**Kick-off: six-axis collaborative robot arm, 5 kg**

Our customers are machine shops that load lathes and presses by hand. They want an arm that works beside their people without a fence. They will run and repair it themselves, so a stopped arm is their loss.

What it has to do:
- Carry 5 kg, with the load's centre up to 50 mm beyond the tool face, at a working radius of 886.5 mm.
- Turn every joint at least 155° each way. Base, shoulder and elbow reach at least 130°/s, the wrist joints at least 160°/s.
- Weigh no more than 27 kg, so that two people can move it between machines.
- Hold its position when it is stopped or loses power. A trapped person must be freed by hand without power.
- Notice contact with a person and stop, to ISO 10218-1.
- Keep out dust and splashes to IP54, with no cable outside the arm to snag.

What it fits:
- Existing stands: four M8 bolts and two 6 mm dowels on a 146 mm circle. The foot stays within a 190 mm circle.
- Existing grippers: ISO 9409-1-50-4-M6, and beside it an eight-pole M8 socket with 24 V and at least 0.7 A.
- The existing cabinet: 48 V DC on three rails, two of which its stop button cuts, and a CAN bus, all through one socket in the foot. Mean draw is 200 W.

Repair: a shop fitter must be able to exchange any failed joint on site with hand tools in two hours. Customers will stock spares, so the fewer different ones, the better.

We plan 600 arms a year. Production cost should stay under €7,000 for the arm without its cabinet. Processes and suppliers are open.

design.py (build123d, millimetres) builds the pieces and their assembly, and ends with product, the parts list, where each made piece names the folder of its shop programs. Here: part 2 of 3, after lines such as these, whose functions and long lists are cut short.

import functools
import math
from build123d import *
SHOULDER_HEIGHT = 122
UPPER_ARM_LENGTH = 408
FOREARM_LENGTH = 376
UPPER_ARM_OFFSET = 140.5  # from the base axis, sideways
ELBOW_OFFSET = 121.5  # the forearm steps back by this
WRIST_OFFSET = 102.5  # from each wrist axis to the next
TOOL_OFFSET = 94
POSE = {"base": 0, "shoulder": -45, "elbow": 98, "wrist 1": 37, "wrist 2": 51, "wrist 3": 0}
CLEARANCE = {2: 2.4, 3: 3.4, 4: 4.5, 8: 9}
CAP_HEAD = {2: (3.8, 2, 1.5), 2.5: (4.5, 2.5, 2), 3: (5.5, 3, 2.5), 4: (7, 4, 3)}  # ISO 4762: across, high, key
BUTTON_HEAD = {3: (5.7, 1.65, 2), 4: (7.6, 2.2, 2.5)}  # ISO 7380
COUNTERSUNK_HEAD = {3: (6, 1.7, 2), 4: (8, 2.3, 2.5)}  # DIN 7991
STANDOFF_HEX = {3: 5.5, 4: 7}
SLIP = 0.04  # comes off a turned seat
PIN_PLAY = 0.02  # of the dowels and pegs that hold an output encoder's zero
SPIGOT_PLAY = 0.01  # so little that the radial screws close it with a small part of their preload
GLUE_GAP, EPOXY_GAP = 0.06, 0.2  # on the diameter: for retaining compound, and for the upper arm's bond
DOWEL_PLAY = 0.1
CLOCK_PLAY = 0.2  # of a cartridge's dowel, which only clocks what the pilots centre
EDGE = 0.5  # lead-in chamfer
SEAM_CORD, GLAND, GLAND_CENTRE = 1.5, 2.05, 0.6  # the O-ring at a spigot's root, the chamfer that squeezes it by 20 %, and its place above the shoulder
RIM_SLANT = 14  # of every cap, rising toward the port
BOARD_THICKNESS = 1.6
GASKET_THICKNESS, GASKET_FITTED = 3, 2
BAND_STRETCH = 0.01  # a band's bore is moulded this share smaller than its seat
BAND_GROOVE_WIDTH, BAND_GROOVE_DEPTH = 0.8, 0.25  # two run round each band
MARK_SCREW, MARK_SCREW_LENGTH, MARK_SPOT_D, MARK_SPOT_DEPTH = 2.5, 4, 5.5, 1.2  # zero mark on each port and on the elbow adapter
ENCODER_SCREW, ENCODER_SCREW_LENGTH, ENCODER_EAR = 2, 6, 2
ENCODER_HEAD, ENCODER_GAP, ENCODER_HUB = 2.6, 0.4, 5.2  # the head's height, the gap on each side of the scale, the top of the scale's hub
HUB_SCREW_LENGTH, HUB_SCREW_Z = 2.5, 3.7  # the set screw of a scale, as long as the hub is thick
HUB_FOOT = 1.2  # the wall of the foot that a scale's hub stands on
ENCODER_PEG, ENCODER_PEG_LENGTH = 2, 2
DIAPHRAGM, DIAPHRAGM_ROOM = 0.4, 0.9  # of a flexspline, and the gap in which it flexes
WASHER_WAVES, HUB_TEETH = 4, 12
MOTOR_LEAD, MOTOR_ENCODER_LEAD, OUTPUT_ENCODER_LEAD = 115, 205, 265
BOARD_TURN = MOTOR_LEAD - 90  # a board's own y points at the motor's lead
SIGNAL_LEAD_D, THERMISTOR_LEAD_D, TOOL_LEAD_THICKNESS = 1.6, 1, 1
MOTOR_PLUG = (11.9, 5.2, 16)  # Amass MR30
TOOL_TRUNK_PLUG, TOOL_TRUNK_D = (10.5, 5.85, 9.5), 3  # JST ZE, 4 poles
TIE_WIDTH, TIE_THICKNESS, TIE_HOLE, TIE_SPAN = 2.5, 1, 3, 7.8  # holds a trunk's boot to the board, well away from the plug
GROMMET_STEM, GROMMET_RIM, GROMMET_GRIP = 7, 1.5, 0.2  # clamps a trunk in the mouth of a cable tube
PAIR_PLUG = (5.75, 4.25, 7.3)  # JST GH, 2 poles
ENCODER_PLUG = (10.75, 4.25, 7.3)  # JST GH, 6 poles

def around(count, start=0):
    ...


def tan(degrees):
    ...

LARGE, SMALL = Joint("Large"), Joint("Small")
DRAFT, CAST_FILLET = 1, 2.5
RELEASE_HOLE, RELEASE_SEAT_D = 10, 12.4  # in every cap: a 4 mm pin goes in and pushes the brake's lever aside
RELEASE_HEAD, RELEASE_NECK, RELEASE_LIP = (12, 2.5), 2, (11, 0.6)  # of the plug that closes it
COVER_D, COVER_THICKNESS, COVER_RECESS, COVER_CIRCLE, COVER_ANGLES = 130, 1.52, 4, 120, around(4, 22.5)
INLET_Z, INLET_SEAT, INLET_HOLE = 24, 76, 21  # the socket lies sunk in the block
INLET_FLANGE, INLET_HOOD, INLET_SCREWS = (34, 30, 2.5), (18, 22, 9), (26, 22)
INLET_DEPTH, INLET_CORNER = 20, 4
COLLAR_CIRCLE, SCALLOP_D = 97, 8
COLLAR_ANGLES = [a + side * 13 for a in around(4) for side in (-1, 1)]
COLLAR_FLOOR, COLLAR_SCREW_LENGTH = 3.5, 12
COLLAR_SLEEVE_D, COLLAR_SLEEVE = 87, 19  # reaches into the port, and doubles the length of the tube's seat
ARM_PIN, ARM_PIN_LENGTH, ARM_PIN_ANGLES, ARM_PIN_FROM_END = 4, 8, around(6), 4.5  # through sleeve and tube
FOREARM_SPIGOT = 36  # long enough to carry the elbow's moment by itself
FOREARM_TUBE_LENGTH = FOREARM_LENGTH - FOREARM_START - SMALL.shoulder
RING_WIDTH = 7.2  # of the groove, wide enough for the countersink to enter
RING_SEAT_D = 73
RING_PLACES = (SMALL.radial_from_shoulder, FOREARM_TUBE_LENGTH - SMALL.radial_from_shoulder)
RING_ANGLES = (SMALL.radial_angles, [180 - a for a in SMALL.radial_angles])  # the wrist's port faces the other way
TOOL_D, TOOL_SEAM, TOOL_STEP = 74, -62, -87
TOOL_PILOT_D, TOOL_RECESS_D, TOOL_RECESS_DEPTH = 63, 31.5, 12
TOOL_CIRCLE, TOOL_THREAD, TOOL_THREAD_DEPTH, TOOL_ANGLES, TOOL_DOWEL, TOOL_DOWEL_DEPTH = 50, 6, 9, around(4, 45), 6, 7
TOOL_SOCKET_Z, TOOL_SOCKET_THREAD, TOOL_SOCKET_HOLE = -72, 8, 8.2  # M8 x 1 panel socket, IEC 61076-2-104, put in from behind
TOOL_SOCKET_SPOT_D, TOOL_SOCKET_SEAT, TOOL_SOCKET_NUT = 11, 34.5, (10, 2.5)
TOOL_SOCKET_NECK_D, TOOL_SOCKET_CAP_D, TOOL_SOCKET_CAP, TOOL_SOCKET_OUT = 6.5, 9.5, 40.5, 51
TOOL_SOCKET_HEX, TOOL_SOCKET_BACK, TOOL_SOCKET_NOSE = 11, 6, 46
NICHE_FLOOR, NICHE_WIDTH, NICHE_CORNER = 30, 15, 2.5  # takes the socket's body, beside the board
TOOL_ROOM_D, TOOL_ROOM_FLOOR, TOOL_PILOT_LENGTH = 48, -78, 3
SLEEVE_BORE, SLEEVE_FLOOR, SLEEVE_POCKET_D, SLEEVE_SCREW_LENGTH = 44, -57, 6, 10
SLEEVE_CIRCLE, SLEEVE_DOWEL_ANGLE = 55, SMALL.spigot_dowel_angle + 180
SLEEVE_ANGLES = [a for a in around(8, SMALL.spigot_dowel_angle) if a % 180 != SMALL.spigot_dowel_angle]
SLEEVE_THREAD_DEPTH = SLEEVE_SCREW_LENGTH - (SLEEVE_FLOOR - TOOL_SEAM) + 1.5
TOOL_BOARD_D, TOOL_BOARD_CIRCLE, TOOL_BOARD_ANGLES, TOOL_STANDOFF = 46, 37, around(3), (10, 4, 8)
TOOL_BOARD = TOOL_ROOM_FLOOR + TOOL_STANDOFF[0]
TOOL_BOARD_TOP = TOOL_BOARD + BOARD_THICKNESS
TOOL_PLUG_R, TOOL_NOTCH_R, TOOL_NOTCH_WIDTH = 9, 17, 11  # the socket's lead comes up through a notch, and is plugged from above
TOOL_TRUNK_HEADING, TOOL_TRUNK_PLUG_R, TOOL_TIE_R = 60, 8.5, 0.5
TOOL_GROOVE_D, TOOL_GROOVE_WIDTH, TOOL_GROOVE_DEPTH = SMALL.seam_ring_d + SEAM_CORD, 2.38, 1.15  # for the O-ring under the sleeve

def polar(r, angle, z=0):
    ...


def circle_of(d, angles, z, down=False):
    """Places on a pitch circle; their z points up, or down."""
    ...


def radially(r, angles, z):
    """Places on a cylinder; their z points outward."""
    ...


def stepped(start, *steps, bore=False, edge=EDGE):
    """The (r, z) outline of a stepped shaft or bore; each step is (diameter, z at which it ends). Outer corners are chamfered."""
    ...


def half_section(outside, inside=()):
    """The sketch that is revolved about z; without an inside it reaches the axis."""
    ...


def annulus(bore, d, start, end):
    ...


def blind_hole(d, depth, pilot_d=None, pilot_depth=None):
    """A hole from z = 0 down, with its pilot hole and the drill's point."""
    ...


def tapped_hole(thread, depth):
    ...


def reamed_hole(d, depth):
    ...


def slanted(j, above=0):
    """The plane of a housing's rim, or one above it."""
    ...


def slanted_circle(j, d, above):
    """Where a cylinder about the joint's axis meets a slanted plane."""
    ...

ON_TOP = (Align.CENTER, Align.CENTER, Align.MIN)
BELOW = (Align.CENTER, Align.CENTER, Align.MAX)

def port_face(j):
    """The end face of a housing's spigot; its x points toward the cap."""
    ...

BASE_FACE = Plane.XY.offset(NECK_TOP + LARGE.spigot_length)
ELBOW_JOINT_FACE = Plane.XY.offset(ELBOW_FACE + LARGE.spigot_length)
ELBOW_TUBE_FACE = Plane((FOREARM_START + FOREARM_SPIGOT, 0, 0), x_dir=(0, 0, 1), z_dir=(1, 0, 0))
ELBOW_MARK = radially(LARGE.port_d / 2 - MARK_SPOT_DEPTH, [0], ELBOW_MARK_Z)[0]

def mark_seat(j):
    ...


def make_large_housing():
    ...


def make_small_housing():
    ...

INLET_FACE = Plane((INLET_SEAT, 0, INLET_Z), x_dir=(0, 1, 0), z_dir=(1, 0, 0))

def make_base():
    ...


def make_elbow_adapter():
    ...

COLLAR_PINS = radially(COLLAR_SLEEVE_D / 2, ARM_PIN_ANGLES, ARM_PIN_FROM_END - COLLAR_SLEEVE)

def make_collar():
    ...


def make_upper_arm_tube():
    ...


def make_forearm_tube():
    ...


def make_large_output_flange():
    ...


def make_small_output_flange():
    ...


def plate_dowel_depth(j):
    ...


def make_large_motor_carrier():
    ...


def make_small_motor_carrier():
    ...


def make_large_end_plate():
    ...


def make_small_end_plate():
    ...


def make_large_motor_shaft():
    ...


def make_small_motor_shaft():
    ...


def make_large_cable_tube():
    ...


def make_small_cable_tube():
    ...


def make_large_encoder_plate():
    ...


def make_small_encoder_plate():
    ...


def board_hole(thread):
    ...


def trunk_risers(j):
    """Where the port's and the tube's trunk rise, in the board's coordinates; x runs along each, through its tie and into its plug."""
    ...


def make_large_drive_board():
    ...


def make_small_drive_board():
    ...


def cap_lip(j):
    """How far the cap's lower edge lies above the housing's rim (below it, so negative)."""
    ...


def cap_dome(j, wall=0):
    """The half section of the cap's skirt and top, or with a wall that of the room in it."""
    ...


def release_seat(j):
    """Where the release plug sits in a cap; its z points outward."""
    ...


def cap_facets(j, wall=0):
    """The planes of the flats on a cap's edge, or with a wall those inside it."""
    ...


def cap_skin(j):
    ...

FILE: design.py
@functools.cache
def cap_room(j):
    """The inside of a cap with its gasket seat, screw bosses and holes"""
    lip, boss = cap_lip(j), j.recess_d / 2 + j.cap_wall - 0.4
    with BuildPart() as room:
        revolve(cap_dome(j, j.cap_wall), Axis.Z)
        for facet in cap_facets(j, j.cap_wall):
            split(bisect_by=facet, keep=Keep.BOTTOM)
        split(bisect_by=slanted(j, lip))
        loft([slanted_circle(j, j.barrel_d + 1.6, lip - 1), slanted_circle(j, j.barrel_d + 1.2, GASKET_FITTED)], ruled=True)
        with BuildSketch(Plane.XY.offset(j.post_top)):
            for angle in j.pillar_angles:
                SlotCenterPoint(polar(j.pillar_r + boss, angle), polar(j.pillar_r, angle), 2 * boss)
        extrude(amount=j.cap_top - j.post_top, taper=-3 * DRAFT, mode=Mode.SUBTRACT)
        with Locations(*circle_of(2 * j.pillar_r, j.pillar_angles, j.post_top)):
            Cylinder(CLEARANCE[j.screw] / 2, j.cap_top - j.recess_depth - j.post_top, align=ON_TOP)
    return room.part


def cap(j):
    with BuildPart() as part:
        add(cap_skin(j))
        add(cap_room(j), mode=Mode.SUBTRACT)
        with Locations(release_seat(j)):  # drilled and spot-faced after moulding
            Cylinder(RELEASE_SEAT_D / 2, 3, align=ON_TOP, mode=Mode.SUBTRACT)
            Cylinder(RELEASE_HOLE / 2, j.cap_wall, align=BELOW, mode=Mode.SUBTRACT)
    return part.part


def make_large_cap():
    return cap(LARGE)


def make_small_cap():
    return cap(SMALL)


def gasket_sizes(j):
    """Half axes of the gasket's outer and inner edge."""
    return [(round(d / 2 * math.hypot(1, tan(RIM_SLANT)), 1), d / 2) for d in (j.barrel_d + 0.4, j.barrel_d - 6)]


def cap_gasket(j):
    """Closed-cell foam, drawn free; the cap squeezes it by a third"""
    outer, inner = gasket_sizes(j)
    with BuildPart() as gasket:
        with BuildSketch():
            Ellipse(*outer)
            Ellipse(*inner, mode=Mode.SUBTRACT)
        extrude(amount=GASKET_THICKNESS)
    return gasket.part


def make_large_cap_gasket():
    return cap_gasket(LARGE)


def make_small_cap_gasket():
    return cap_gasket(SMALL)


def band(seat_d, d, width):
    """Covers a ring of radial screws. Its bore is drawn as moulded, so it lies a few tenths in its seat."""
    r = round(seat_d * (1 - BAND_STRETCH) / 2 - 0.05, 1)
    with BuildPart() as ring:
        revolve(half_section(stepped(-width / 2, (d, width / 2)), [(r, -width / 2), (r, width / 2)]), Axis.Z)
        for z in (-width / 6, width / 6):
            vee = [(d / 2, z - BAND_GROOVE_WIDTH / 2), (d / 2 - BAND_GROOVE_DEPTH, z), (d / 2, z + BAND_GROOVE_WIDTH / 2)]
            revolve(half_section([(d, z - BAND_GROOVE_WIDTH / 2), (d, z + BAND_GROOVE_WIDTH / 2)], vee), Axis.Z, mode=Mode.SUBTRACT)
    return ring.part


def make_large_band():
    return band(LARGE.sleeve_d, LARGE.band_d, LARGE.band_width)


def make_small_band():
    return band(SMALL.sleeve_d, SMALL.band_d, SMALL.band_width)


def make_forearm_ring():
    return band(RING_SEAT_D, SMALL.band_d, RING_WIDTH - 0.4)


def make_base_cover():
    """Closes the foot from below, where the stand covers it; it has no gasket, so that the arm breathes"""
    with BuildPart() as cover:
        with BuildSketch():
            Circle(COVER_D / 2)
            with Locations(*circle_of(COVER_CIRCLE, COVER_ANGLES, 0)):
                Circle(CLEARANCE[3] / 2, mode=Mode.SUBTRACT)
        extrude(amount=COVER_THICKNESS)
    return cover.part


# ---------------------------------------------------------------- tool head, in the coordinates of the last joint
def tool_sleeve_outlines():
    j, start = SMALL, TOOL_SEAM - TOOL_PILOT_LENGTH
    return (stepped(start, (TOOL_ROOM_D - SLIP, TOOL_SEAM), (TOOL_D, j.flange_face - j.spigot_length), (j.spigot_d - SPIGOT_PLAY, j.flange_face), edge=0.3),
            stepped(start, (SLEEVE_BORE, SLEEVE_FLOOR), (j.spigot_bore, j.flange_face), bore=True, edge=0.3))


def make_tool_sleeve():
    j = SMALL
    with BuildPart() as sleeve:
        revolve(half_section(*tool_sleeve_outlines()), Axis.Z)
        with Locations(*radially(j.spigot_d / 2, j.radial_angles, j.radial_z)):
            Hole(j.screw / 2, (j.spigot_d - j.spigot_bore) / 2 + 1)
        with Locations(*circle_of(2 * j.spigot_dowel_r, [j.spigot_dowel_angle], j.flange_face)):
            add(reamed_hole(j.dowel, j.spigot_dowel_depth), mode=Mode.SUBTRACT)
        with Locations(*circle_of(SLEEVE_CIRCLE, SLEEVE_ANGLES, SLEEVE_FLOOR)):
            Cylinder(SLEEVE_POCKET_D / 2, j.flange_face - SLEEVE_FLOOR, align=ON_TOP, mode=Mode.SUBTRACT)
            Cylinder(CLEARANCE[j.screw] / 2, SLEEVE_FLOOR - TOOL_SEAM, align=BELOW, mode=Mode.SUBTRACT)
        with Locations(*circle_of(SLEEVE_CIRCLE, [SLEEVE_DOWEL_ANGLE], TOOL_SEAM, down=True)):
            add(blind_hole(j.dowel + DOWEL_PLAY, j.flange_dowel_depth), mode=Mode.SUBTRACT)
    return sleeve.part


def tool_flange_outlines():
    """The outside, the centring recess and the room for the board."""
    face = -TOOL_OFFSET
    return (stepped(face, (TOOL_PILOT_D, TOOL_STEP), (TOOL_D, TOOL_SEAM)),
            stepped(face, (TOOL_RECESS_D, face + TOOL_RECESS_DEPTH), bore=True)[:-2] + [(TOOL_RECESS_D / 2, face + TOOL_RECESS_DEPTH)],
            [(TOOL_ROOM_D / 2, TOOL_ROOM_FLOOR)] + stepped(TOOL_ROOM_FLOOR, (TOOL_ROOM_D, TOOL_SEAM), bore=True)[2:])


TOOL_SOCKET_AT = radially(0, [180], TOOL_SOCKET_Z)[0]  # its z runs outward from the joint's axis
TOOL_TRUNK_AT = Rot(0, 0, TOOL_TRUNK_HEADING)  # its x runs along the trunk, through the tie and into the plug


def make_tool_flange():
    outside, recess, room = tool_flange_outlines()
    with BuildPart() as flange:
        revolve(half_section(outside), Axis.Z)
        revolve(half_section(recess), Axis.Z, mode=Mode.SUBTRACT)
        revolve(half_section(room), Axis.Z, mode=Mode.SUBTRACT)
        revolve(annulus(TOOL_GROOVE_D - TOOL_GROOVE_WIDTH, TOOL_GROOVE_D + TOOL_GROOVE_WIDTH, TOOL_SEAM - TOOL_GROOVE_DEPTH, TOOL_SEAM), Axis.Z, mode=Mode.SUBTRACT)
        with Locations(*circle_of(TOOL_CIRCLE, TOOL_ANGLES, -TOOL_OFFSET, down=True)):
            add(tapped_hole(TOOL_THREAD, TOOL_THREAD_DEPTH), mode=Mode.SUBTRACT)
        with Locations(*circle_of(TOOL_CIRCLE, [180], -TOOL_OFFSET, down=True)):
            add(reamed_hole(TOOL_DOWEL, TOOL_DOWEL_DEPTH), mode=Mode.SUBTRACT)
        with Locations(*circle_of(SLEEVE_CIRCLE, SLEEVE_ANGLES, TOOL_SEAM)):
            add(tapped_hole(SMALL.screw, SLEEVE_THREAD_DEPTH), mode=Mode.SUBTRACT)
        with Locations(*circle_of(SLEEVE_CIRCLE, [SLEEVE_DOWEL_ANGLE], TOOL_SEAM)):
            add(reamed_hole(SMALL.dowel, SMALL.spigot_dowel_depth), mode=Mode.SUBTRACT)
        with Locations(*circle_of(TOOL_BOARD_CIRCLE, TOOL_BOARD_ANGLES, TOOL_ROOM_FLOOR)):
            add(tapped_hole(SMALL.screw, TOOL_STANDOFF[1] + 1), mode=Mode.SUBTRACT)
        with BuildSketch(Plane.XY.offset(TOOL_ROOM_FLOOR)):
            RectangleRounded(NICHE_FLOOR, NICHE_WIDTH, NICHE_CORNER, align=(Align.MAX, Align.CENTER))
        extrude(amount=TOOL_SEAM - TOOL_ROOM_FLOOR, mode=Mode.SUBTRACT)
        with Locations(TOOL_SOCKET_AT * Pos(0, 0, TOOL_SOCKET_SEAT)):
            Cylinder(TOOL_SOCKET_SPOT_D / 2, TOOL_D / 2 - TOOL_SOCKET_SEAT, align=ON_TOP, mode=Mode.SUBTRACT)
            Hole(TOOL_SOCKET_HOLE / 2, TOOL_SOCKET_SEAT - NICHE_FLOOR + 1)
    return flange.part


def tool_board_outline():
    """With the notch for the socket's lead, and two holes for the trunk's tie."""
    with BuildSketch() as outline:
        Circle(TOOL_BOARD_D / 2)
        with Locations((-TOOL_NOTCH_R, 0)):
            RectangleRounded(TOOL_BOARD_D, TOOL_NOTCH_WIDTH, 1.5, align=(Align.MAX, Align.CENTER), mode=Mode.SUBTRACT)
        with Locations(TOOL_TRUNK_AT * Pos(TOOL_TIE_R, 0)), GridLocations(0, TIE_SPAN, 1, 2):
            Circle(TIE_HOLE / 2, mode=Mode.SUBTRACT)
    return outline.sketch


def make_tool_board():
    with BuildPart() as board:
        with BuildSketch():
            add(tool_board_outline())
            with Locations(*circle_of(TOOL_BOARD_CIRCLE, TOOL_BOARD_ANGLES, 0)):
                Circle(board_hole(SMALL.screw) / 2, mode=Mode.SUBTRACT)
        extrude(amount=BOARD_THICKNESS)
    return board.part


# ---------------------------------------------------------------- bought: fasteners
def screw_shank(thread, length):
    return [(0.38 * thread, -length), (thread / 2, 0.12 * thread - length), (thread / 2, 0)]


def hex_socket(key, top):
    with BuildSketch(Plane.XY.offset(top)) as socket:
        RegularPolygon(key / 2, 6, major_radius=False)
    return socket.sketch


@functools.cache
def cap_screw(thread, length):
    d, high, key = CAP_HEAD[thread]
    with BuildPart() as screw:
        revolve(half_section([*screw_shank(thread, length), (d / 2, 0), (d / 2, 0.9 * high), (0.45 * d, high)]), Axis.Z)
        extrude(hex_socket(key, high), -0.55 * high, mode=Mode.SUBTRACT)
    return screw.part


@functools.cache
def button_screw(thread, length):
    d, high, key = BUTTON_HEAD[thread]
    with BuildPart() as screw:
        revolve(half_section([*screw_shank(thread, length), (d / 2, 0), (d / 2, 0.15 * high), (0.45 * d, 0.4 * high), (0.35 * d, 0.78 * high), (0.22 * d, high)]), Axis.Z)
        extrude(hex_socket(key, high), -0.6 * high, mode=Mode.SUBTRACT)
    return screw.part


@functools.cache
def countersunk_screw(thread, length):
    d, high, key = COUNTERSUNK_HEAD[thread]
    with BuildPart() as screw:
        revolve(half_section([*screw_shank(thread, length)[:2], (thread / 2, -high), (d / 2, (d - thread) / 2 - high), (d / 2, 0)]), Axis.Z)
        extrude(hex_socket(key, 0), -0.7 * high, mode=Mode.SUBTRACT)
    return screw.part


def set_screw(thread, length):
    with BuildPart() as screw:
        revolve(half_section(screw_shank(thread, length)), Axis.Z)
        extrude(hex_socket(thread / 2, 0), -0.4 * length, mode=Mode.SUBTRACT)
    return screw.part


@functools.cache
def dowel(d, length):
    with BuildPart() as pin:
        revolve(half_section(stepped(0, (d, length), edge=d / 10)), Axis.Z)
    return pin.part


def standoff(thread, body, stud, depth):
    """Hexagon spacer on z = 0, its stud below, tapped from above."""
    with BuildPart() as part:
        with BuildSketch():
            RegularPolygon(STANDOFF_HEX[thread] / 2, 6, major_radius=False, rotation=30)
        extrude(amount=body)
        Cylinder(thread / 2, stud, align=BELOW)
        with Locations((0, 0, body)):
            Cylinder(thread / 2, depth, align=BELOW, mode=Mode.SUBTRACT)
    return part.part


# ---------------------------------------------------------------- bought: drive parts
def ring(bore, d, start, end, edge=0.3):
    with BuildPart() as part:
        revolve(half_section(stepped(start, (d, end), edge=edge), stepped(start, (bore, end), bore=True, edge=edge)), Axis.Z)
    return part.part


def bearing_ring(sizes, outer):
    """One ring of a ball bearing on z = 0; the outer one includes balls and seals."""
    bore, d, width = sizes
    r, groove = (bore + 0.45 * (d - bore)) / 2 + 0.03 * outer, 0.1 * (d - bore)
    race = [(r, 0), (r, width / 2 - groove), (r - groove, width / 2), (r, width / 2 + groove), (r, width)]
    with BuildPart() as part:
        revolve(half_section(stepped(0, (d, width), edge=0.2), race) if outer else half_section(race, stepped(0, (bore, width), bore=True, edge=0.2)), Axis.Z)
    return part.part


def face_groove(j, bore, z):
    """Takes an O-ring in a face at that height, squeezed by a quarter and filled to three quarters."""
    return annulus(bore - 0.2 * j.face_cord, bore + 2.6 * j.face_cord, z - 0.75 * j.face_cord, z + 0.75 * j.face_cord)


def flexspline(j):
    """The hat: its brim is clamped behind the bearing, and its open end lies in the circular spline."""
    tip = j.spline_face + 1
    with BuildPart() as hat:
        revolve(half_section([(j.flex_d / 2, tip), (j.flex_d / 2, j.ring_back), (j.reducer_d / 2 - 0.1, j.ring_back), (j.reducer_d / 2 - 0.1, j.brim_back)],
                             [(j.flex_bore / 2, tip), (j.flex_bore / 2, j.ring_back + DIAPHRAGM), (j.brim_bore / 2, j.ring_back + DIAPHRAGM), (j.brim_bore / 2, j.brim_back)]), Axis.Z)
        revolve(face_groove(j, j.brim_ring_d, j.brim_back), Axis.Z, mode=Mode.SUBTRACT)
        with Locations(*circle_of(j.fixing_circle, j.fixing_angles, j.brim_back)):
            Hole(CLEARANCE[j.screw] / 2)
        with Locations(*circle_of(j.fixing_circle, [j.clock_angle], j.brim_back)):
            Hole((j.dowel + CLOCK_PLAY) / 2)
    return hat.part


def circular_spline(j):
    with BuildPart() as spline:
        add(ring(j.flex_d + 0.2, j.spline_d - SLIP, j.spline_face, j.spline_back))
        revolve(face_groove(j, j.spline_ring_d, j.spline_face), Axis.Z, mode=Mode.SUBTRACT)
        with Locations(*circle_of(j.output_circle, j.output_angles, j.spline_back)):
            Hole(CLEARANCE[j.screw] / 2)
    return spline.part


def wave_generator(j):
    """The cam in its flexible bearing, drawn round; its hub is a light press on the ground nose of the motor shaft."""
    start, web, hub = j.spline_face + 1, j.spline_back - j.cam_web, j.front_bearing - 0.2
    counterbore = [(j.bearing[0] + 1.5, web)] * (web > start)
    with BuildPart() as cam:
        revolve(half_section(stepped(start, (j.flex_bore - 0.2, j.spline_back), (j.cam_hub_d, hub), edge=0.3),
                             stepped(start, *counterbore, (j.shaft_bore, j.spline_back), (j.bearing[0], hub), bore=True, edge=0.2)), Axis.Z)
        with Locations(*circle_of(j.cam_circle, j.cam_angles, j.spline_back)):
            Cylinder(CLEARANCE[j.light_screw] / 2, j.cam_web, align=BELOW, mode=Mode.SUBTRACT)
    return cam.part


def roller_race(j, play):
    """The line between the rings of a crossed roller bearing, with the vee of its rollers."""
    r, z, vee = j.race_d / 2 + play, (j.ring_face + j.ring_back) / 2, j.screw * 0.7
    return [(r, z - vee), (r + vee, z), (r, z + vee)]


def roller_outer_ring(j):
    race = roller_race(j, 0.03)
    with BuildPart() as outer:
        revolve(half_section(stepped(j.ring_face, (j.reducer_d - SLIP, j.ring_back)), [(race[0][0], j.ring_face), *race, (race[0][0], j.ring_back)]), Axis.Z)
        with Locations(*circle_of(j.fixing_circle, j.fixing_angles, j.ring_back)):
            Hole(CLEARANCE[j.screw] / 2)
        with Locations(*circle_of(j.fixing_circle, [j.clock_angle], j.ring_back)):
            Hole((j.dowel + CLOCK_PLAY) / 2)
    return outer.part


def roller_thread_depth(j):
    return j.output_length - (j.spline_back - j.flange_face) + 2


def roller_inner_ring(j):
    race, end, bore = roller_race(j, 0), j.ring_back - 1, j.flex_d / 2 + 1
    with BuildPart() as inner:
        revolve(half_section([(race[0][0], j.spline_back), *race, (race[0][0], end)], [(bore, j.spline_back), (bore, end)]), Axis.Z)
        with Locations(*circle_of(j.output_circle, j.output_angles, j.spline_back)):
            Cylinder(j.screw / 2, roller_thread_depth(j), align=ON_TOP, mode=Mode.SUBTRACT)
    return inner.part


def stator(j):
    """Laminated stack with a key slot, and one coil on each tooth; a thermistor lies in the winding."""
    with BuildPart() as part:
        add(ring(j.stator_bore + 2, j.winding_d, j.stack_start - j.winding, j.stack_end + j.winding, edge=j.winding / 4))
        with Locations(*circle_of(j.winding_d * 0.8, around(j.slots, MOTOR_LEAD + 180 / j.slots), j.stack_start)):
            Box(j.winding_d / 3, 0.8, 4 * j.stack_end + 4 * j.winding, mode=Mode.SUBTRACT)
        add(ring(j.stator_bore, j.stator_d - GLUE_GAP, j.stack_start, j.stack_end))
        with Locations(*circle_of(j.stator_d, [j.key_angle], j.stack_start)):
            Box(2 * j.key_depth, j.screw + 0.1, j.stack_end - j.stack_start, align=ON_TOP, mode=Mode.SUBTRACT)
    return part.part


def rotor(j):
    """Steel sleeve with surface magnets."""
    with BuildPart() as part:
        add(ring(j.rotor_bore, j.rotor_d, j.stack_start, j.stack_end))
        with Locations(*circle_of(j.rotor_d, around(j.poles), j.stack_start)):
            Box(2.4, 0.8, j.stack_end - j.stack_start, align=ON_TOP, mode=Mode.SUBTRACT)
    return part.part


def lip_seal(sizes):
    """Cased lip seal on z = 0, open toward -z, its lip drawn a little into the shaft."""
    bore, d, width = sizes
    r, out, wall = bore / 2, d / 2 + 0.03, (d - bore) / 10
    lip = (r - 0.15, wall)
    with BuildPart() as seal:
        revolve(half_section([lip, (r + 0.8 * wall, 0.3 * wall), (r + 1.4 * wall, 0.3 * wall), (r + 1.4 * wall, width - wall), (out - wall, width - wall), (out - wall, 0), (out, 0), (out, width)],
                             [lip, (r + 0.6 * wall, width - wall), (r + 0.6 * wall, width)]), Axis.Z)
    return seal.part


def wave_washer(j):
    """Drawn 0.2 into the carrier's lip; it loads the front bearing's outer ring."""
    out, (wide, thick) = j.bearing[1] / 2 - 0.2, j.washer_strip
    sections = []
    for k in range(13):
        lift = (j.washer_room + 0.2 - thick) * min(1, max(0, 0.5 - 0.62 * math.cos(math.radians(30 * k))))
        with BuildSketch(Plane.XZ.rotated((0, 0, 30 * k / WASHER_WAVES))) as section:
            with Locations((out - wide / 2, lift + thick / 2)):
                Rectangle(wide, thick)
        sections.append(section.sketch)
    wave = loft(sections, ruled=True)
    with BuildPart() as washer:
        with PolarLocations(0, WASHER_WAVES):
            add(wave)
    return washer.part


def lead_bush(j):
    """Lines the slot through which the leads of motor and thermistor leave."""
    return ring(j.motor_lead_d + THERMISTOR_LEAD_D + 0.1, j.lead_slot + 0.2, j.carrier_end, j.plate_top - 0.2, 0.1)


def oring(bore, cord):
    with BuildPart() as part:
        Torus((bore + cord) / 2, cord / 2)
    return part.part


def brake_disc_span(j):
    return j.plate_top + 2, j.plate_top + 2 + j.light_screw


def brake_screw_seat(j):
    return j.plate_top + j.brake_screw_length - 2 * j.light_screw + 1


def lever_root(j):
    return circle_of(j.brake_d - 6, [j.lever_angle], brake_disc_span(j)[1] + 1)[0]


def brake_body(j):
    """Pressure plate, sprung armature and magnet body; the springs close it when the coil is off."""
    low, high = brake_disc_span(j)
    bore = j.brake_hub_d + 1
    with BuildPart() as body:
        add(ring(bore, j.brake_d, j.plate_top, j.brake_top))
        revolve(annulus(bore - 1, j.bearing_lip_d, j.plate_top, low), Axis.Z, mode=Mode.SUBTRACT)
        revolve(annulus(bore - 1, j.brake_disc_d + 1, low - 0.1, high + 0.1), Axis.Z, mode=Mode.SUBTRACT)
        revolve(annulus(j.brake_d - 2, j.brake_d + 1, low, high), Axis.Z, mode=Mode.SUBTRACT)
        with Locations(lever_root(j)):
            Box(j.brake_d, 2 * j.lever_width, j.light_screw, align=(Align.MIN, Align.CENTER, Align.MIN), mode=Mode.SUBTRACT)
        with Locations(*circle_of(j.brake_circle, j.brake_angles, brake_screw_seat(j))):
            Hole(CLEARANCE[j.light_screw] / 2)
            Cylinder(CAP_HEAD[j.light_screw][0] / 2 + 0.2, 5, align=ON_TOP, mode=Mode.SUBTRACT)
        with Locations(*circle_of(j.brake_circle, j.ear_angles, j.brake_top)):
            Hole(ENCODER_SCREW / 2, ENCODER_SCREW_LENGTH)
    return body.part


def brake_lever(j):
    """The hand release: pushed aside, it lifts the armature on ball ramps, and it springs back. It is drawn at rest"""
    reach = (j.plate_d - j.brake_d) / 2 + 3
    with BuildPart() as lever:
        Box(reach, j.lever_width, j.light_screw, align=(Align.MIN, Align.CENTER, Align.MIN))
        with Locations((reach, 0, 0)):  # stands up behind the release hole in the cap
            Box(j.light_screw, j.lever_width, 6 * j.light_screw, align=(Align.MAX, Align.CENTER, Align.MIN))
    return lever.part


def release_plug():
    """Closes the release hole of a cap, with its head outside and a lip inside; z = 0 is its seat."""
    (head_d, head), (lip_d, lip), r = RELEASE_HEAD, RELEASE_LIP, RELEASE_HOLE / 2
    with BuildPart() as part:
        revolve(half_section([(r - 0.3, -RELEASE_NECK - lip), (lip_d / 2, -RELEASE_NECK), (r, -RELEASE_NECK), (r, 0), (head_d / 2, 0), (head_d / 2, head - EDGE), (head_d / 2 - EDGE, head)]), Axis.Z)
    return part.part


def spline_outline(j, play):
    with BuildSketch() as outline:
        Circle(j.brake_hub_d / 2 + play)
        with PolarLocations(j.brake_hub_d / 2, HUB_TEETH):
            Rectangle(2 - 2 * play, j.brake_hub_d / HUB_TEETH - 2 * play, mode=Mode.SUBTRACT)
    return outline.sketch


def brake_hub(j):
    """Splined outside, with a flat in its bore; it stands on the rear bearing's inner ring."""
    with BuildPart() as hub:
        with BuildSketch(Plane.XY.offset(j.brake_hub)):
            Circle(j.brake_seat_d / 2)
            split(bisect_by=Plane.YZ.offset(j.brake_seat_d / 2 - j.brake_flat + 0.03), keep=Keep.BOTTOM)
        bore = extrude(amount=j.brake_hub_top - j.brake_hub, mode=Mode.PRIVATE)
        with BuildSketch(Plane.XY.offset(j.brake_hub)):
            add(spline_outline(j, 0))
        extrude(amount=j.brake_hub_top - j.brake_hub)
        add(bore, mode=Mode.SUBTRACT)
    return hub.part


def brake_disc(j):
    """The friction disc floats on the hub's spline, so that the armature clamps both of its faces."""
    low, high = brake_disc_span(j)
    with BuildPart() as disc:
        with BuildSketch(Plane.XY.offset(low)):
            Circle(j.brake_disc_d / 2)
            add(spline_outline(j, 0.03), mode=Mode.SUBTRACT)
        extrude(amount=high - low)
    return disc.part


def hub_clip(j):
    """A retaining ring without lugs."""
    with BuildPart() as clip:
        revolve(annulus(j.clip_root_d, j.clip_d, j.brake_hub_top, j.brake_hub_top + j.clip_groove - 0.1), Axis.Z)
        with Locations((j.brake_seat_d / 2, 0, j.brake_hub_top)):
            Box(j.brake_seat_d / 2, 2, j.clip_groove, align=ON_TOP, mode=Mode.SUBTRACT)
    return clip.part


def encoder_head(j, bore, pegged=False):
    """The fixed part of a hollow encoder on z = 0, with its ears; the output encoder has two pegs that hold its zero."""
    with BuildPart() as head:
        with BuildSketch():
            for angle in j.ear_angles:
                SlotCenterPoint(polar(j.brake_circle / 2 - 2, angle), polar(j.brake_circle / 2, angle), 4.6)
        extrude(amount=ENCODER_EAR)
        Cylinder(j.encoder_d / 2, ENCODER_HEAD, align=ON_TOP)
        revolve(half_section(stepped(0, (bore + 2 * HUB_FOOT + 1, ENCODER_GAP), (bore + 2 * HUB_SCREW_LENGTH + 1, ENCODER_HEAD), edge=0)), Axis.Z, mode=Mode.SUBTRACT)
        revolve(annulus(bore, j.encoder_d - 2, ENCODER_GAP, 5 * ENCODER_GAP), Axis.Z, mode=Mode.SUBTRACT)
        with Locations(*circle_of(j.brake_circle, j.ear_angles, ENCODER_EAR)):
            Hole(CLEARANCE[ENCODER_SCREW] / 2)
        if pegged:
            with Locations(*circle_of(j.peg_circle, j.peg_angles, 0)):
                Cylinder((ENCODER_PEG - PIN_PLAY) / 2, ENCODER_PEG_LENGTH, align=BELOW)
    return head.part


def hub_screw_place(bore):
    return radially(bore / 2 + HUB_SCREW_LENGTH - SLIP / 2, [0], HUB_SCREW_Z)[0]


def encoder_ring(j, bore):
    """Its hub with the scale. The hub's foot stands on the shaft's shoulder or on the tube bearing's inner ring, which sets the scale in the middle of the head's gap."""
    with BuildPart() as scale_ring:
        revolve(half_section(stepped(0, (bore + 2 * HUB_FOOT, 2 * ENCODER_GAP), (j.encoder_d - 3, 4 * ENCODER_GAP), (bore + 2 * HUB_SCREW_LENGTH, ENCODER_HUB), edge=0.1),
                             stepped(0, (bore, ENCODER_HUB), bore=True, edge=0.1)), Axis.Z)
        with Locations(hub_screw_place(bore) * Pos(0, 0, 1)):
            Hole(ENCODER_SCREW / 2, HUB_SCREW_LENGTH + 2)
    return scale_ring.part


# ---------------------------------------------------------------- bought: sockets
def plug(sizes, lying=False):
    """A board socket with its latched, keyed plug. It stands on z = 0, or lies on it with its mouth at x = 0, facing -x"""
    wide, thick, long = sizes
    with BuildPart() as part:
        with BuildSketch(Plane.ZY.offset(-long).shift_origin((long, 0, thick / 2)) if lying else Plane.XY) as foot:
            Rectangle(thick, wide)
        socket = extrude(amount=0.58 * long)
        normal = foot.sketch.faces()[0].normal_at()
        with BuildSketch(Plane(socket.faces().sort_by(Axis((0, 0, 0), normal))[-1].center(), x_dir=(0, 0, 1) if lying else (1, 0, 0), z_dir=normal)):
            Rectangle(thick - 1.2, 0.78 * wide)
            with Locations((thick / 2 - 0.5, 0)):
                Rectangle(1, wide / 3)
        extrude(amount=0.42 * long)
    return part.part


def tie_loop(d, level, grown):
    """Round a cable whose middle is at that level, and down to the two holes."""
    foot, r = Vector((TIE_SPAN - TIE_THICKNESS) / 2, 0), d / 2
    reach = Vector(0, level) - foot
    lean = math.degrees(math.atan2(level, -foot.X) - math.asin(r / reach.length)) - 90
    touch, knee = Vector(0, level) + polar(r + grown, lean), foot + Vector(grown, grown * tan(lean / 2))
    with BuildSketch() as loop:
        with BuildLine():
            Polyline((0, -1), (knee.X, -1), knee, touch)
            TangentArc(touch, (0, level + r + grown), tangent=touch - knee)
            mirror(about=Plane.YZ)
        make_face()
    return loop.sketch


def trunk_tie(d, level, tilt=0):
    """Runs through two holes of the board whose top is z = 0, and over the trunk, leaning with its bend"""
    inside = TIE_SPAN - TIE_THICKNESS
    with BuildPart() as tie:
        with BuildSketch(Plane.YZ.rotated((0, -tilt, 0))):
            add(tie_loop(d, level, TIE_THICKNESS))
            add(tie_loop(d, level, 0), mode=Mode.SUBTRACT)
            with Locations((inside / 2, TIE_THICKNESS)):  # its head
                Rectangle(3, 3, align=(Align.MIN, Align.MIN))
        extrude(amount=TIE_WIDTH / 2, both=True)
        split(bisect_by=Plane.XY)
        with BuildSketch(Plane.YZ) as under:
            Rectangle(inside + 2 * TIE_THICKNESS, BOARD_THICKNESS + TIE_THICKNESS, align=(Align.CENTER, Align.MAX))
            fillet(under.vertices().group_by(Axis.Y)[0], TIE_THICKNESS)
            Rectangle(inside, BOARD_THICKNESS, align=(Align.CENTER, Align.MAX), mode=Mode.SUBTRACT)
        extrude(amount=TIE_WIDTH / 2, both=True)
    return tie.part


def trunk_grommet(j, d):
    """Slit along one side, so that it goes over a trunk of that diameter; pushed into a cable tube, it closes on the trunk. Drawn a little into the tube"""
    with BuildPart() as grommet:
        revolve(half_section(stepped(-GROMMET_RIM, (j.tube_bore + 2 * GROMMET_RIM, 0), (j.tube_bore + GROMMET_GRIP, GROMMET_STEM)),
                             stepped(-GROMMET_RIM, (d, GROMMET_STEM), bore=True)), Axis.Z)
    return grommet.part


def make_base_socket():
    """Rectangular panel socket for the three 48 V rails, bus and earth; its shell and screws bond the earth pin to the bare floor of the pocket."""
    with BuildPart() as socket:
        with BuildSketch():
            RectangleRounded(*INLET_FLANGE[:2], INLET_CORNER)
            with GridLocations(*INLET_SCREWS, 2, 2):
                Circle(CLEARANCE[3] / 2, mode=Mode.SUBTRACT)
        extrude(amount=INLET_FLANGE[2])
        with BuildSketch():
            RectangleRounded(*INLET_HOOD[:2], 2)
        extrude(amount=INLET_HOOD[2])
        Cylinder(INLET_HOLE / 2 - 0.3, INLET_DEPTH, align=BELOW)
        with BuildSketch(Plane.XY.offset(INLET_HOOD[2])):
            RectangleRounded(INLET_HOOD[0] - 3, INLET_HOOD[1] - 3, 1)
            with GridLocations(6, 4.4, 2, 4):
                Circle(1, mode=Mode.SUBTRACT)
        extrude(amount=INLET_FLANGE[2] - INLET_HOOD[2], mode=Mode.SUBTRACT)
    return socket.part


def make_tool_socket():
    """M8 socket, eight poles. Its sealing collar bears on the niche's wall, and a flat of its hexagon lies over the niche's floor, so that it can't turn."""
    collar, neck = NICHE_FLOOR - 0.6, TOOL_SOCKET_SEAT + TOOL_SOCKET_NUT[1] + 0.3
    with BuildPart() as socket:
        revolve(half_section(stepped(NICHE_FLOOR - TOOL_SOCKET_BACK, (TOOL_SOCKET_HEX - 1, NICHE_FLOOR), (TOOL_SOCKET_THREAD, neck),
                                     (TOOL_SOCKET_NECK_D, TOOL_SOCKET_CAP), (TOOL_SOCKET_THREAD, TOOL_SOCKET_NOSE), edge=0.2)), Axis.Z)
        extrude(hex_socket(TOOL_SOCKET_HEX, collar).rotate(Axis.Z, 30), -TOOL_SOCKET_BACK / 2)
    return socket.part


def make_tool_socket_nut():
    """A ring nut with two slots for a pin spanner."""
    d, high = TOOL_SOCKET_NUT
    with BuildPart() as nut:
        add(ring(TOOL_SOCKET_THREAD, d, TOOL_SOCKET_SEAT, TOOL_SOCKET_SEAT + high, 0.1))
        with Locations((0, 0, TOOL_SOCKET_SEAT + high)):
            Box(d, 1.2, 0.8, align=BELOW, mode=Mode.SUBTRACT)
    return nut.part


def make_tool_socket_cap():
    """A fine groove sets off a rim at each end."""
    with BuildPart() as part:
        revolve(half_section(stepped(TOOL_SOCKET_CAP, (TOOL_SOCKET_CAP_D, TOOL_SOCKET_OUT))), Axis.Z)
        revolve(annulus(0, TOOL_SOCKET_THREAD, TOOL_SOCKET_CAP, TOOL_SOCKET_NOSE), Axis.Z, mode=Mode.SUBTRACT)
        for z in (TOOL_SOCKET_CAP + 1.2, TOOL_SOCKET_OUT - 1.6):
            revolve(annulus(TOOL_SOCKET_CAP_D - 0.4, TOOL_SOCKET_CAP_D + 1, z, z + 0.4), Axis.Z, mode=Mode.SUBTRACT)
    return part.part


# ---------------------------------------------------------------- where everything stands
def in_arm_plane(angle):
    """A direction in the plane of the arm, in degrees from upright."""
    return Vector(-math.sin(math.radians(angle)), 0, math.cos(math.radians(angle)))


SIDE = Vector(0, -1, 0)
UPPER_ARM = in_arm_plane(POSE["shoulder"])
FOREARM = in_arm_plane(POSE["shoulder"] + POSE["elbow"])
WRIST = in_arm_plane(POSE["shoulder"] + POSE["elbow"] + POSE["wrist 1"])
TOOL = SIDE.rotate(Axis((0, 0, 0), -WRIST), POSE["wrist 2"])
SHOULDER = Vector(0, 0, SHOULDER_HEIGHT)
ELBOW = SHOULDER + UPPER_ARM * UPPER_ARM_LENGTH + SIDE * (UPPER_ARM_OFFSET - ELBOW_OFFSET)
WRIST_1 = ELBOW + FOREARM * FOREARM_LENGTH
WRIST_2 = WRIST_1 + SIDE * WRIST_OFFSET
WRIST_3 = WRIST_2 + WRIST * WRIST_OFFSET

SIZE = [LARGE] * 3 + [SMALL] * 3

HOUSINGS = [
    Plane(SHOULDER, x_dir=SIDE, z_dir=(0, 0, 1)),
    Plane(SHOULDER + SIDE * UPPER_ARM_OFFSET, x_dir=UPPER_ARM, z_dir=SIDE),
    Plane(ELBOW + SIDE * ELBOW_OFFSET, x_dir=-UPPER_ARM, z_dir=SIDE),
    Plane(WRIST_1, x_dir=-FOREARM, z_dir=-SIDE),
    Plane(WRIST_2, x_dir=-SIDE, z_dir=-WRIST),
    Plane(WRIST_3, x_dir=-WRIST, z_dir=-TOOL),
]
FIXED = [plane.location for plane in HOUSINGS]
PORTS = [at * port_face(j).location for at, j in zip(FIXED, SIZE)]
ELBOW_AT = Plane(ELBOW, x_dir=FOREARM, z_dir=SIDE).location
TOOL_AT = FIXED[5] * Rot(0, 0, POSE["wrist 3"])
# The spigot that each output flange sits on
SEATS = [BASE_FACE.location, PORTS[0], ELBOW_AT * ELBOW_JOINT_FACE.location, PORTS[4], PORTS[5], TOOL_AT * Pos(0, 0, SMALL.flange_face)]
OUTPUT = [at * Pos(0, 0, -j.flange_face) for at, j in zip(SEATS, SIZE)]
COLLARS = PORTS[1:3]
FOREARM_AT = ELBOW_AT * ELBOW_TUBE_FACE.location * Pos(0, 0, -FOREARM_SPIGOT)
FOREARM_SCREWS = [FOREARM_AT * at for z, angles in zip(RING_PLACES, RING_ANGLES) for at in radially(RING_SEAT_D / 2, angles, z)]
ARM_PINS = [at * pin for at in COLLARS for pin in COLLAR_PINS]
TOOL_TRUNK_ON_BOARD = TOOL_AT * Pos(0, 0, TOOL_BOARD_TOP) * TOOL_TRUNK_AT


def under_board(j, r, angle):
    return Rot(0, 0, angle) * Pos(r, 0, j.board) * Rot(180, 0, 0)


def trunk_places(j, x=0):
    """On top of the board, so far along the port's and the tube's trunk from where each rises."""
    return [Pos(0, 0, j.board_top) * Rot(0, 0, BOARD_TURN) * at * Pos(x, 0) for at in trunk_risers(j)]


def module(j):
    """Each piece of a joint module: whether it goes with the housing, the output or the rotor, its shape, and its places."""
    here, small_screw, hub_screw = [Location()], cap_screw(ENCODER_SCREW, ENCODER_SCREW_LENGTH), set_screw(ENCODER_SCREW, HUB_SCREW_LENGTH)

    def at(*heights):
        return [Pos(0, 0, z) for z in heights]

    def on_pillars(z):
        return circle_of(2 * j.pillar_r, j.pillar_angles, z)

    def made(large, small):
        return large() if j is LARGE else small()

    tie = trunk_tie(j.trunk_d, j.trunk_bend - j.bend_depth / math.cos(math.radians(j.tie_tilt)), j.tie_tilt)
    return {
        "housing": ("housing", made(make_large_housing, make_small_housing), here),
        "mark screw": ("housing", cap_screw(MARK_SCREW, MARK_SCREW_LENGTH), [mark_seat(j)]),
        "motor carrier": ("housing", made(make_large_motor_carrier, make_small_motor_carrier), here),
        "cartridge dowel": ("housing", dowel(j.dowel, j.clock_length), circle_of(j.fixing_circle, [j.clock_angle], j.carrier_flange - j.clock_length)),
        "stator": ("housing", stator(j), here),
        "stator key screw": ("housing", set_screw(j.screw, j.key_length), radially(j.stator_d / 2 - j.key_depth + j.key_length, [j.key_angle], j.key_z)),
        "shaft seal": ("housing", lip_seal(j.seal), at(j.seal_z)),
        "tube seal": ("rotor", lip_seal(j.tube_seal), at(j.spline_back)),
        "motor shaft": ("rotor", made(make_large_motor_shaft, make_small_motor_shaft), here),
        "rotor": ("rotor", rotor(j), here),
        "motor bearing inner ring": ("rotor", bearing_ring(j.bearing, False), at(j.front_bearing, j.rear_bearing)),
        "motor bearing outer ring": ("housing", bearing_ring(j.bearing, True), at(j.front_bearing, j.rear_bearing)),
        "wave washer": ("housing", wave_washer(j), at(j.front_shoulder)),
        "end plate": ("housing", made(make_large_end_plate, make_small_end_plate), here),
        "lead bush": ("housing", lead_bush(j), circle_of(2 * j.motor_lead_r, [MOTOR_LEAD], 0)),
        "end plate dowel": ("housing", dowel(j.light_screw, j.plate_dowel_length), circle_of(j.plate_circle, [j.plate_dowel_angle], j.carrier_end - plate_dowel_depth(j))),
        "end plate screw": ("housing", cap_screw(j.light_screw, j.plate_screw_length), circle_of(j.plate_circle, j.plate_angles, j.plate_top)),
        "brake": ("housing", brake_body(j), here),
        "brake release lever": ("housing", brake_lever(j), [lever_root(j)]),
        "brake hub": ("rotor", brake_hub(j), here),
        "brake disc": ("rotor", brake_disc(j), here),
        "hub retaining ring": ("rotor", hub_clip(j), here),
        "brake screw": ("housing", cap_screw(j.light_screw, j.brake_screw_length), circle_of(j.brake_circle, j.brake_angles, brake_screw_seat(j))),
        "motor encoder": ("housing", encoder_head(j, j.encoder_seat_d), at(j.brake_top)),
        "motor encoder ring": ("rotor", encoder_ring(j, j.encoder_seat_d), at(j.brake_top)),
        "motor encoder set screw": ("rotor", hub_screw, [Pos(0, 0, j.brake_top) * hub_screw_place(j.encoder_seat_d)]),
        "motor encoder screw": ("housing", small_screw, circle_of(j.brake_circle, j.ear_angles, j.brake_top + ENCODER_EAR)),
        "flexspline": ("housing", flexspline(j), here),
        "circular spline": ("output", circular_spline(j), here),
        "brim O-ring": ("housing", oring(j.brim_ring_d, j.face_cord), at(j.brim_back - 0.375 * j.face_cord)),
        "spline O-ring": ("output", oring(j.spline_ring_d, j.face_cord), at(j.spline_face + 0.375 * j.face_cord)),
        "wave generator": ("rotor", wave_generator(j), here),
        "crossed roller bearing outer ring": ("housing", roller_outer_ring(j), here),
        "crossed roller bearing inner ring": ("output", roller_inner_ring(j), here),
        "wave generator screw, thread lock": ("rotor", cap_screw(j.light_screw, j.cam_length), circle_of(j.cam_circle, j.cam_angles, j.spline_back - j.cam_web, down=True)),
        "reducer screw, thread lock": ("housing", cap_screw(j.screw, j.fixing_length), circle_of(j.fixing_circle, j.fixing_angles, j.lip, down=True)),
        "output flange": ("output", made(make_large_output_flange, make_small_output_flange), here),
        "cable tube": ("output", made(make_large_cable_tube, make_small_cable_tube), here),
        "output seal": ("housing", lip_seal(j.output_seal), at(j.flange_rim - j.output_seal[2])),
        "output screw, thread lock": ("output", cap_screw(j.screw, j.output_length), circle_of(j.output_circle, j.output_angles, j.flange_face, down=True)),
        "spigot dowel": ("output", dowel(j.dowel, j.spigot_dowel_length), circle_of(2 * j.spigot_dowel_r, [j.spigot_dowel_angle], j.flange_face - j.spigot_dowel_depth)),
        "spigot O-ring": ("output", oring(j.seam_ring_d, SEAM_CORD), at(j.flange_face - j.spigot_length + GLAND_CENTRE)),
        "radial screw, thread lock": ("output", countersunk_screw(j.screw, j.radial_length), radially(j.sleeve_d / 2, j.radial_angles, j.radial_z)),
        "band": ("output", made(make_large_band, make_small_band), at(j.sleeve_end + j.band_width / 2)),
        "pillar": ("housing", standoff(j.screw, *j.pillar), on_pillars(j.plate_top)),
        "encoder plate dowel": ("housing", dowel(j.dowel, j.pin_length), circle_of(2 * j.pillar_r, j.pin_angles, j.carrier_end)),
        "encoder plate": ("housing", made(make_large_encoder_plate, make_small_encoder_plate), at(j.spider)),
        "tube bearing inner ring": ("output", bearing_ring(j.tube_bearing, False), at(j.tube_bearing_z)),
        "tube bearing outer ring": ("housing", bearing_ring(j.tube_bearing, True), at(j.tube_bearing_z)),
        "output encoder": ("housing", encoder_head(j, j.tube_bearing[0], pegged=True), at(j.spider_top)),
        "output encoder ring": ("output", encoder_ring(j, j.tube_bearing[0]), at(j.spider_top)),
        "output encoder set screw": ("output", hub_screw, [Pos(0, 0, j.spider_top) * hub_screw_place(j.tube_bearing[0])]),
        "output encoder screw": ("housing", small_screw, circle_of(j.brake_circle, j.ear_angles, j.spider_top + ENCODER_EAR)),
        "board spacer": ("housing", standoff(j.screw, *j.spacer), on_pillars(j.spider_top)),
        "drive board": ("housing", made(make_large_drive_board, make_small_drive_board), [Pos(0, 0, j.board) * Rot(0, 0, BOARD_TURN)]),
        "port socket": ("housing", plug(j.trunk_plug, lying=True), trunk_places(j, j.plug_x)[:1]),
        "tube socket": ("housing", plug(j.trunk_plug, lying=True), trunk_places(j, j.plug_x)[1:]),
        "trunk tie": ("housing", tie, trunk_places(j, j.tie_x)),
        "motor socket": ("housing", plug(MOTOR_PLUG), [under_board(j, j.motor_lead_r, MOTOR_LEAD)]),
        "thermistor socket": ("housing", plug(PAIR_PLUG), [under_board(j, j.thermistor_plug_r, MOTOR_LEAD)]),
        "brake socket": ("housing", plug(PAIR_PLUG), [under_board(j, j.edge_plug_r, j.brake_lead)]),
        "motor encoder socket": ("housing", plug(ENCODER_PLUG), [under_board(j, j.edge_plug_r, MOTOR_ENCODER_LEAD)]),
        "output encoder socket": ("housing", plug(ENCODER_PLUG), [under_board(j, j.edge_plug_r, OUTPUT_ENCODER_LEAD)]),
        "cap post": ("housing", standoff(j.screw, *j.post), on_pillars(j.board_top)),
        "cap gasket": ("housing", made(make_large_cap_gasket, make_small_cap_gasket), [slanted(j).location]),
        "cap": ("housing", made(make_large_cap, make_small_cap), here),
        "release plug": ("housing", release_plug(), [release_seat(j)]),
        "cap screw": ("housing", button_screw(j.screw, j.button_length), on_pillars(j.cap_top - j.recess_depth)),
    }


if __name__ == "__main__":
    MODULES = {j: module(j) for j in (LARGE, SMALL)}

    def placed(j, piece):
        """Every copy of a module's piece in the three joints of that size."""
        side, shape, places = MODULES[j][piece]
        frames = OUTPUT if side == "output" else FIXED
        return [frames[k] * at * shape for k in range(6) if SIZE[k] is j for at in places]

    collar, forearm_ring, short_screw = make_collar(), make_forearm_ring(), button_screw(3, SMALL.button_length)
    tool_standoff = standoff(SMALL.screw, *TOOL_STANDOFF)
    assembly = Compound(children=[
        Location() * make_base(),  # Base-1
        Pos(0, 0, COVER_RECESS - COVER_THICKNESS) * make_base_cover(),  # Base cover-1
        *[at * short_screw for at in circle_of(COVER_CIRCLE, COVER_ANGLES, COVER_RECESS - COVER_THICKNESS, down=True)],  # Base cover screw
        INLET_FACE.location * make_base_socket(),  # Base socket-1
        *[INLET_FACE.offset(INLET_FLANGE[2]).location * at * short_screw for at in GridLocations(*INLET_SCREWS, 2, 2)],  # Base socket screw
        *[at * collar for at in COLLARS],  # Collar
        *[at * Rot(0, 0, LARGE.spigot_dowel_angle) * Pos(LARGE.spigot_dowel_r, 0, -LARGE.spigot_dowel_depth) * dowel(LARGE.dowel, LARGE.spigot_dowel_length) for at in COLLARS],  # Collar dowel
        *[at * Pos(0, 0, GLAND_CENTRE - LARGE.spigot_length) * oring(LARGE.seam_ring_d, SEAM_CORD) for at in COLLARS],  # Collar O-ring
        *[at * on * cap_screw(LARGE.screw, COLLAR_SCREW_LENGTH) for at in COLLARS for on in circle_of(COLLAR_CIRCLE, COLLAR_ANGLES, COLLAR_FLOOR)],  # Collar screw, thread lock
        COLLARS[0] * Pos(0, 0, -COLLAR_SLEEVE) * make_upper_arm_tube(),  # Upper arm tube-1
        *[at * Pos(0, 0, -ARM_PIN_LENGTH - 0.1) * dowel(ARM_PIN, ARM_PIN_LENGTH) for at in ARM_PINS],  # Upper arm pin
        ELBOW_AT * make_elbow_adapter(),  # Elbow adapter-1
        ELBOW_AT * ELBOW_MARK * cap_screw(MARK_SCREW, MARK_SCREW_LENGTH),  # Elbow mark screw-1
        FOREARM_AT * make_forearm_tube(),  # Forearm tube-1
        FOREARM_AT * Pos(0, 0, FOREARM_TUBE_LENGTH - GLAND_CENTRE) * oring(SMALL.seam_ring_d, SEAM_CORD),  # Forearm O-ring-1
        *[at * countersunk_screw(SMALL.screw, SMALL.radial_length) for at in FOREARM_SCREWS],  # Forearm screw, thread lock
        *[FOREARM_AT * Pos(0, 0, z) * forearm_ring for z in RING_PLACES],  # Forearm ring
        *placed(LARGE, "housing"),  # Large housing
        *placed(LARGE, "mark screw"),  # Large mark screw
        *placed(LARGE, "motor carrier"),  # Large motor carrier
        *placed(LARGE, "cartridge dowel"),  # Large cartridge dowel
        *placed(LARGE, "stator"),  # Large stator
        *placed(LARGE, "stator key screw"),  # Large stator key screw
        *placed(LARGE, "shaft seal"),  # Large shaft seal
        *placed(LARGE, "tube seal"),  # Large tube seal
        *placed(LARGE, "motor shaft"),  # Large motor shaft
        *placed(LARGE, "rotor"),  # Large rotor
        *placed(LARGE, "motor bearing inner ring"),  # Large motor bearing inner ring
        *placed(LARGE, "motor bearing outer ring"),  # Large motor bearing outer ring
        *placed(LARGE, "wave washer"),  # Large wave washer
        *placed(LARGE, "end plate"),  # Large end plate
        *placed(LARGE, "lead bush"),  # Large lead bush
        *placed(LARGE, "end plate dowel"),  # Large end plate dowel
        *placed(LARGE, "end plate screw"),  # Large end plate screw
        *placed(LARGE, "brake"),  # Large brake
        *placed(LARGE, "brake release lever"),  # Large brake release lever
        *placed(LARGE, "brake hub"),  # Large brake hub
        *placed(LARGE, "brake disc"),  # Large brake disc
        *placed(LARGE, "hub retaining ring"),  # Large hub retaining ring
        *placed(LARGE, "brake screw"),  # Large brake screw
        *placed(LARGE, "motor encoder"),  # Large motor encoder
        *placed(LARGE, "motor encoder ring"),  # Large motor encoder ring
        *placed(LARGE, "motor encoder set screw"),  # Large motor encoder set screw
        *placed(LARGE, "motor encoder screw"),  # Large motor encoder screw
        *placed(LARGE, "flexspline"),  # Large flexspline
        *placed(LARGE, "circular spline"),  # Large circular spline
        *placed(LARGE, "brim O-ring"),  # Large brim O-ring
        *placed(LARGE, "spline O-ring"),  # Large spline O-ring
        *placed(LARGE, "wave generator"),  # Large wave generator
        *placed(LARGE, "crossed roller bearing outer ring"),  # Large crossed roller bearing outer ring
        *placed(LARGE, "crossed roller bearing inner ring"),  # Large crossed roller bearing inner ring
        *placed(LARGE, "wave generator screw, thread lock"),  # Large wave generator screw, thread lock
        *placed(LARGE, "reducer screw, thread lock"),  # Large reducer screw, thread lock
        *placed(LARGE, "output flange"),  # Large output flange
        *placed(LARGE, "cable tube"),  # Large cable tube
        *placed(LARGE, "output seal"),  # Large output seal
        *placed(LARGE, "output screw, thread lock"),  # Large output screw, thread lock
        *placed(LARGE, "spigot dowel"),  # Large spigot dowel
        *placed(LARGE, "spigot O-ring"),  # Large spigot O-ring
        *placed(LARGE, "radial screw, thread lock"),  # Large radial screw, thread lock
        *placed(LARGE, "band"),  # Large band
        *placed(LARGE, "pillar"),  # Large pillar
        *placed(LARGE, "encoder plate dowel"),  # Large encoder plate dowel
        *placed(LARGE, "encoder plate"),  # Large encoder plate
        *placed(LARGE, "tube bearing inner ring"),  # Large tube bearing inner ring
        *placed(LARGE, "tube bearing outer ring"),  # Large tube bearing outer ring
        *placed(LARGE, "output encoder"),  # Large output encoder
        *placed(LARGE, "output encoder ring"),  # Large output encoder ring
        *placed(LARGE, "output encoder set screw"),  # Large output encoder set screw
        *placed(LARGE, "output encoder screw"),  # Large output encoder screw
        *placed(LARGE, "board spacer"),  # Large board spacer
        *placed(LARGE, "drive board"),  # Large drive board
        *placed(LARGE, "port socket"),  # Large port socket
        *placed(LARGE, "tube socket"),  # Large tube socket
        *placed(LARGE, "trunk tie"),  # Large trunk tie
        *placed(LARGE, "motor socket"),  # Large motor socket
        *placed(LARGE, "thermistor socket"),  # Large thermistor socket
        *placed(LARGE, "brake socket"),  # Large brake socket
        *placed(LARGE, "motor encoder socket"),  # Large motor encoder socket
        *placed(LARGE, "output encoder socket"),  # Large output encoder socket
        *placed(LARGE, "cap post"),  # Large cap post
        *placed(LARGE, "cap gasket"),  # Large cap gasket
        *placed(LARGE, "cap"),  # Large cap
        *placed(LARGE, "cap screw"),  # Large cap screw
        *placed(LARGE, "release plug"),  # Large release plug
        *placed(SMALL, "housing"),  # Small housing
        *placed(SMALL, "mark screw"),  # Small mark screw
        *placed(SMALL, "motor carrier"),  # Small motor carrier
        *placed(SMALL, "cartridge dowel"),  # Small cartridge dowel
        *placed(SMALL, "stator"),  # Small stator
        *placed(SMALL, "stator key screw"),  # Small stator key screw
        *placed(SMALL, "shaft seal"),  # Small shaft seal
        *placed(SMALL, "tube seal"),  # Small tube seal
        *placed(SMALL, "motor shaft"),  # Small motor shaft
        *placed(SMALL, "rotor"),  # Small rotor
        *placed(SMALL, "motor bearing inner ring"),  # Small motor bearing inner ring
        *placed(SMALL, "motor bearing outer ring"),  # Small motor bearing outer ring
        *placed(SMALL, "wave washer"),  # Small wave washer
        *placed(SMALL, "end plate"),  # Small end plate
        *placed(SMALL, "lead bush"),  # Small lead bush
        *placed(SMALL, "end plate dowel"),  # Small end plate dowel
        *placed(SMALL, "end plate screw"),  # Small end plate screw
        *placed(SMALL, "brake"),  # Small brake
        *placed(SMALL, "brake release lever"),  # Small brake release lever
        *placed(SMALL, "brake hub"),  # Small brake hub
        *placed(SMALL, "brake disc"),  # Small brake disc
        *placed(SMALL, "hub retaining ring"),  # Small hub retaining ring
        *placed(SMALL, "brake screw"),  # Small brake screw
        *placed(SMALL, "motor encoder"),  # Small motor encoder
        *placed(SMALL, "motor encoder ring"),  # Small motor encoder ring
        *placed(SMALL, "motor encoder set screw"),  # Small motor encoder set screw
        *placed(SMALL, "motor encoder screw"),  # Small motor encoder screw
        *placed(SMALL, "flexspline"),  # Small flexspline
        *placed(SMALL, "circular spline"),  # Small circular spline
        *placed(SMALL, "brim O-ring"),  # Small brim O-ring
        *placed(SMALL, "spline O-ring"),  # Small spline O-ring
        *placed(SMALL, "wave generator"),  # Small wave generator
        *placed(SMALL, "crossed roller bearing outer ring"),  # Small crossed roller bearing outer ring
        *placed(SMALL, "crossed roller bearing inner ring"),  # Small crossed roller bearing inner ring
        *placed(SMALL, "wave generator screw, thread lock"),  # Small wave generator screw, thread lock
        *placed(SMALL, "reducer screw, thread lock"),  # Small reducer screw, thread lock
        *placed(SMALL, "output flange"),  # Small output flange
        *placed(SMALL, "cable tube"),  # Small cable tube
        *placed(SMALL, "output seal"),  # Small output seal
        *placed(SMALL, "output screw, thread lock"),  # Small output screw, thread lock
        *placed(SMALL, "spigot dowel"),  # Small spigot dowel
        *placed(SMALL, "spigot O-ring"),  # Small spigot O-ring
        *placed(SMALL, "radial screw, thread lock"),  # Small radial screw, thread lock
        *placed(SMALL, "band"),  # Small band
        *placed(SMALL, "pillar"),  # Small pillar
        *placed(SMALL, "encoder plate dowel"),  # Small encoder plate dowel
        *placed(SMALL, "encoder plate"),  # Small encoder plate
        *placed(SMALL, "tube bearing inner ring"),  # Small tube bearing inner ring
        *placed(SMALL, "tube bearing outer ring"),  # Small tube bearing outer ring
        *placed(SMALL, "output encoder"),  # Small output encoder
        *placed(SMALL, "output encoder ring"),  # Small output encoder ring
        *placed(SMALL, "output encoder set screw"),  # Small output encoder set screw
        *placed(SMALL, "output encoder screw"),  # Small output encoder screw
        *placed(SMALL, "board spacer"),  # Small board spacer
        *placed(SMALL, "drive board"),  # Small drive board
        *placed(SMALL, "port socket"),  # Small port socket
        *placed(SMALL, "tube socket"),  # Small tube socket
        *placed(SMALL, "trunk tie"),  # Small trunk tie
        *placed(SMALL, "motor socket"),  # Small motor socket
        *placed(SMALL, "thermistor socket"),  # Small thermistor socket
        *placed(SMALL, "brake socket"),  # Small brake socket
        *placed(SMALL, "motor encoder socket"),  # Small motor encoder socket
        *placed(SMALL, "output encoder socket"),  # Small output encoder socket
        *placed(SMALL, "cap post"),  # Small cap post
        *placed(SMALL, "cap gasket"),  # Small cap gasket
        *placed(SMALL, "cap"),  # Small cap
        *placed(SMALL, "cap screw"),  # Small cap screw
        *placed(SMALL, "release plug"),  # Small release plug
        *[at * trunk_grommet(LARGE, LARGE.trunk_d) for at in SEATS[:2]],  # Large trunk grommet
        SEATS[2] * trunk_grommet(LARGE, SMALL.trunk_d),  # Elbow trunk grommet-1
        *[at * trunk_grommet(SMALL, SMALL.trunk_d) for at in SEATS[3:5]],  # Small trunk grommet
        TOOL_AT * make_tool_sleeve(),  # Tool sleeve-1
        TOOL_AT * make_tool_flange(),  # Tool flange-1
        TOOL_AT * Pos(0, 0, TOOL_SEAM - TOOL_GROOVE_DEPTH / 2) * oring(SMALL.seam_ring_d, SEAM_CORD),  # Tool flange O-ring-1
        TOOL_AT * circle_of(SLEEVE_CIRCLE, [SLEEVE_DOWEL_ANGLE], TOOL_SEAM - SMALL.spigot_dowel_depth)[0] * dowel(SMALL.dowel, SMALL.spigot_dowel_length),  # Tool flange dowel-1
        *[TOOL_AT * at * cap_screw(SMALL.screw, SLEEVE_SCREW_LENGTH) for at in circle_of(SLEEVE_CIRCLE, SLEEVE_ANGLES, SLEEVE_FLOOR)],  # Tool sleeve screw
        TOOL_AT * TOOL_SOCKET_AT * make_tool_socket(),  # Tool socket-1
        TOOL_AT * TOOL_SOCKET_AT * make_tool_socket_nut(),  # Tool socket nut-1
        TOOL_AT * TOOL_SOCKET_AT * make_tool_socket_cap(),  # Tool socket cap-1
        *[TOOL_AT * at * tool_standoff for at in circle_of(TOOL_BOARD_CIRCLE, TOOL_BOARD_ANGLES, TOOL_ROOM_FLOOR)],  # Tool board standoff
        TOOL_AT * Pos(0, 0, TOOL_BOARD) * make_tool_board(),  # Tool board-1
        *[TOOL_AT * at * short_screw for at in circle_of(TOOL_BOARD_CIRCLE, TOOL_BOARD_ANGLES, TOOL_BOARD_TOP)],  # Tool board screw
        TOOL_TRUNK_ON_BOARD * Pos(TOOL_TRUNK_PLUG_R, 0) * plug(TOOL_TRUNK_PLUG, lying=True),  # Tool trunk socket-1
        TOOL_TRUNK_ON_BOARD * Pos(TOOL_TIE_R, 0) * trunk_tie(TOOL_TRUNK_D, TOOL_TRUNK_PLUG[1] / 2),  # Tool trunk tie-1
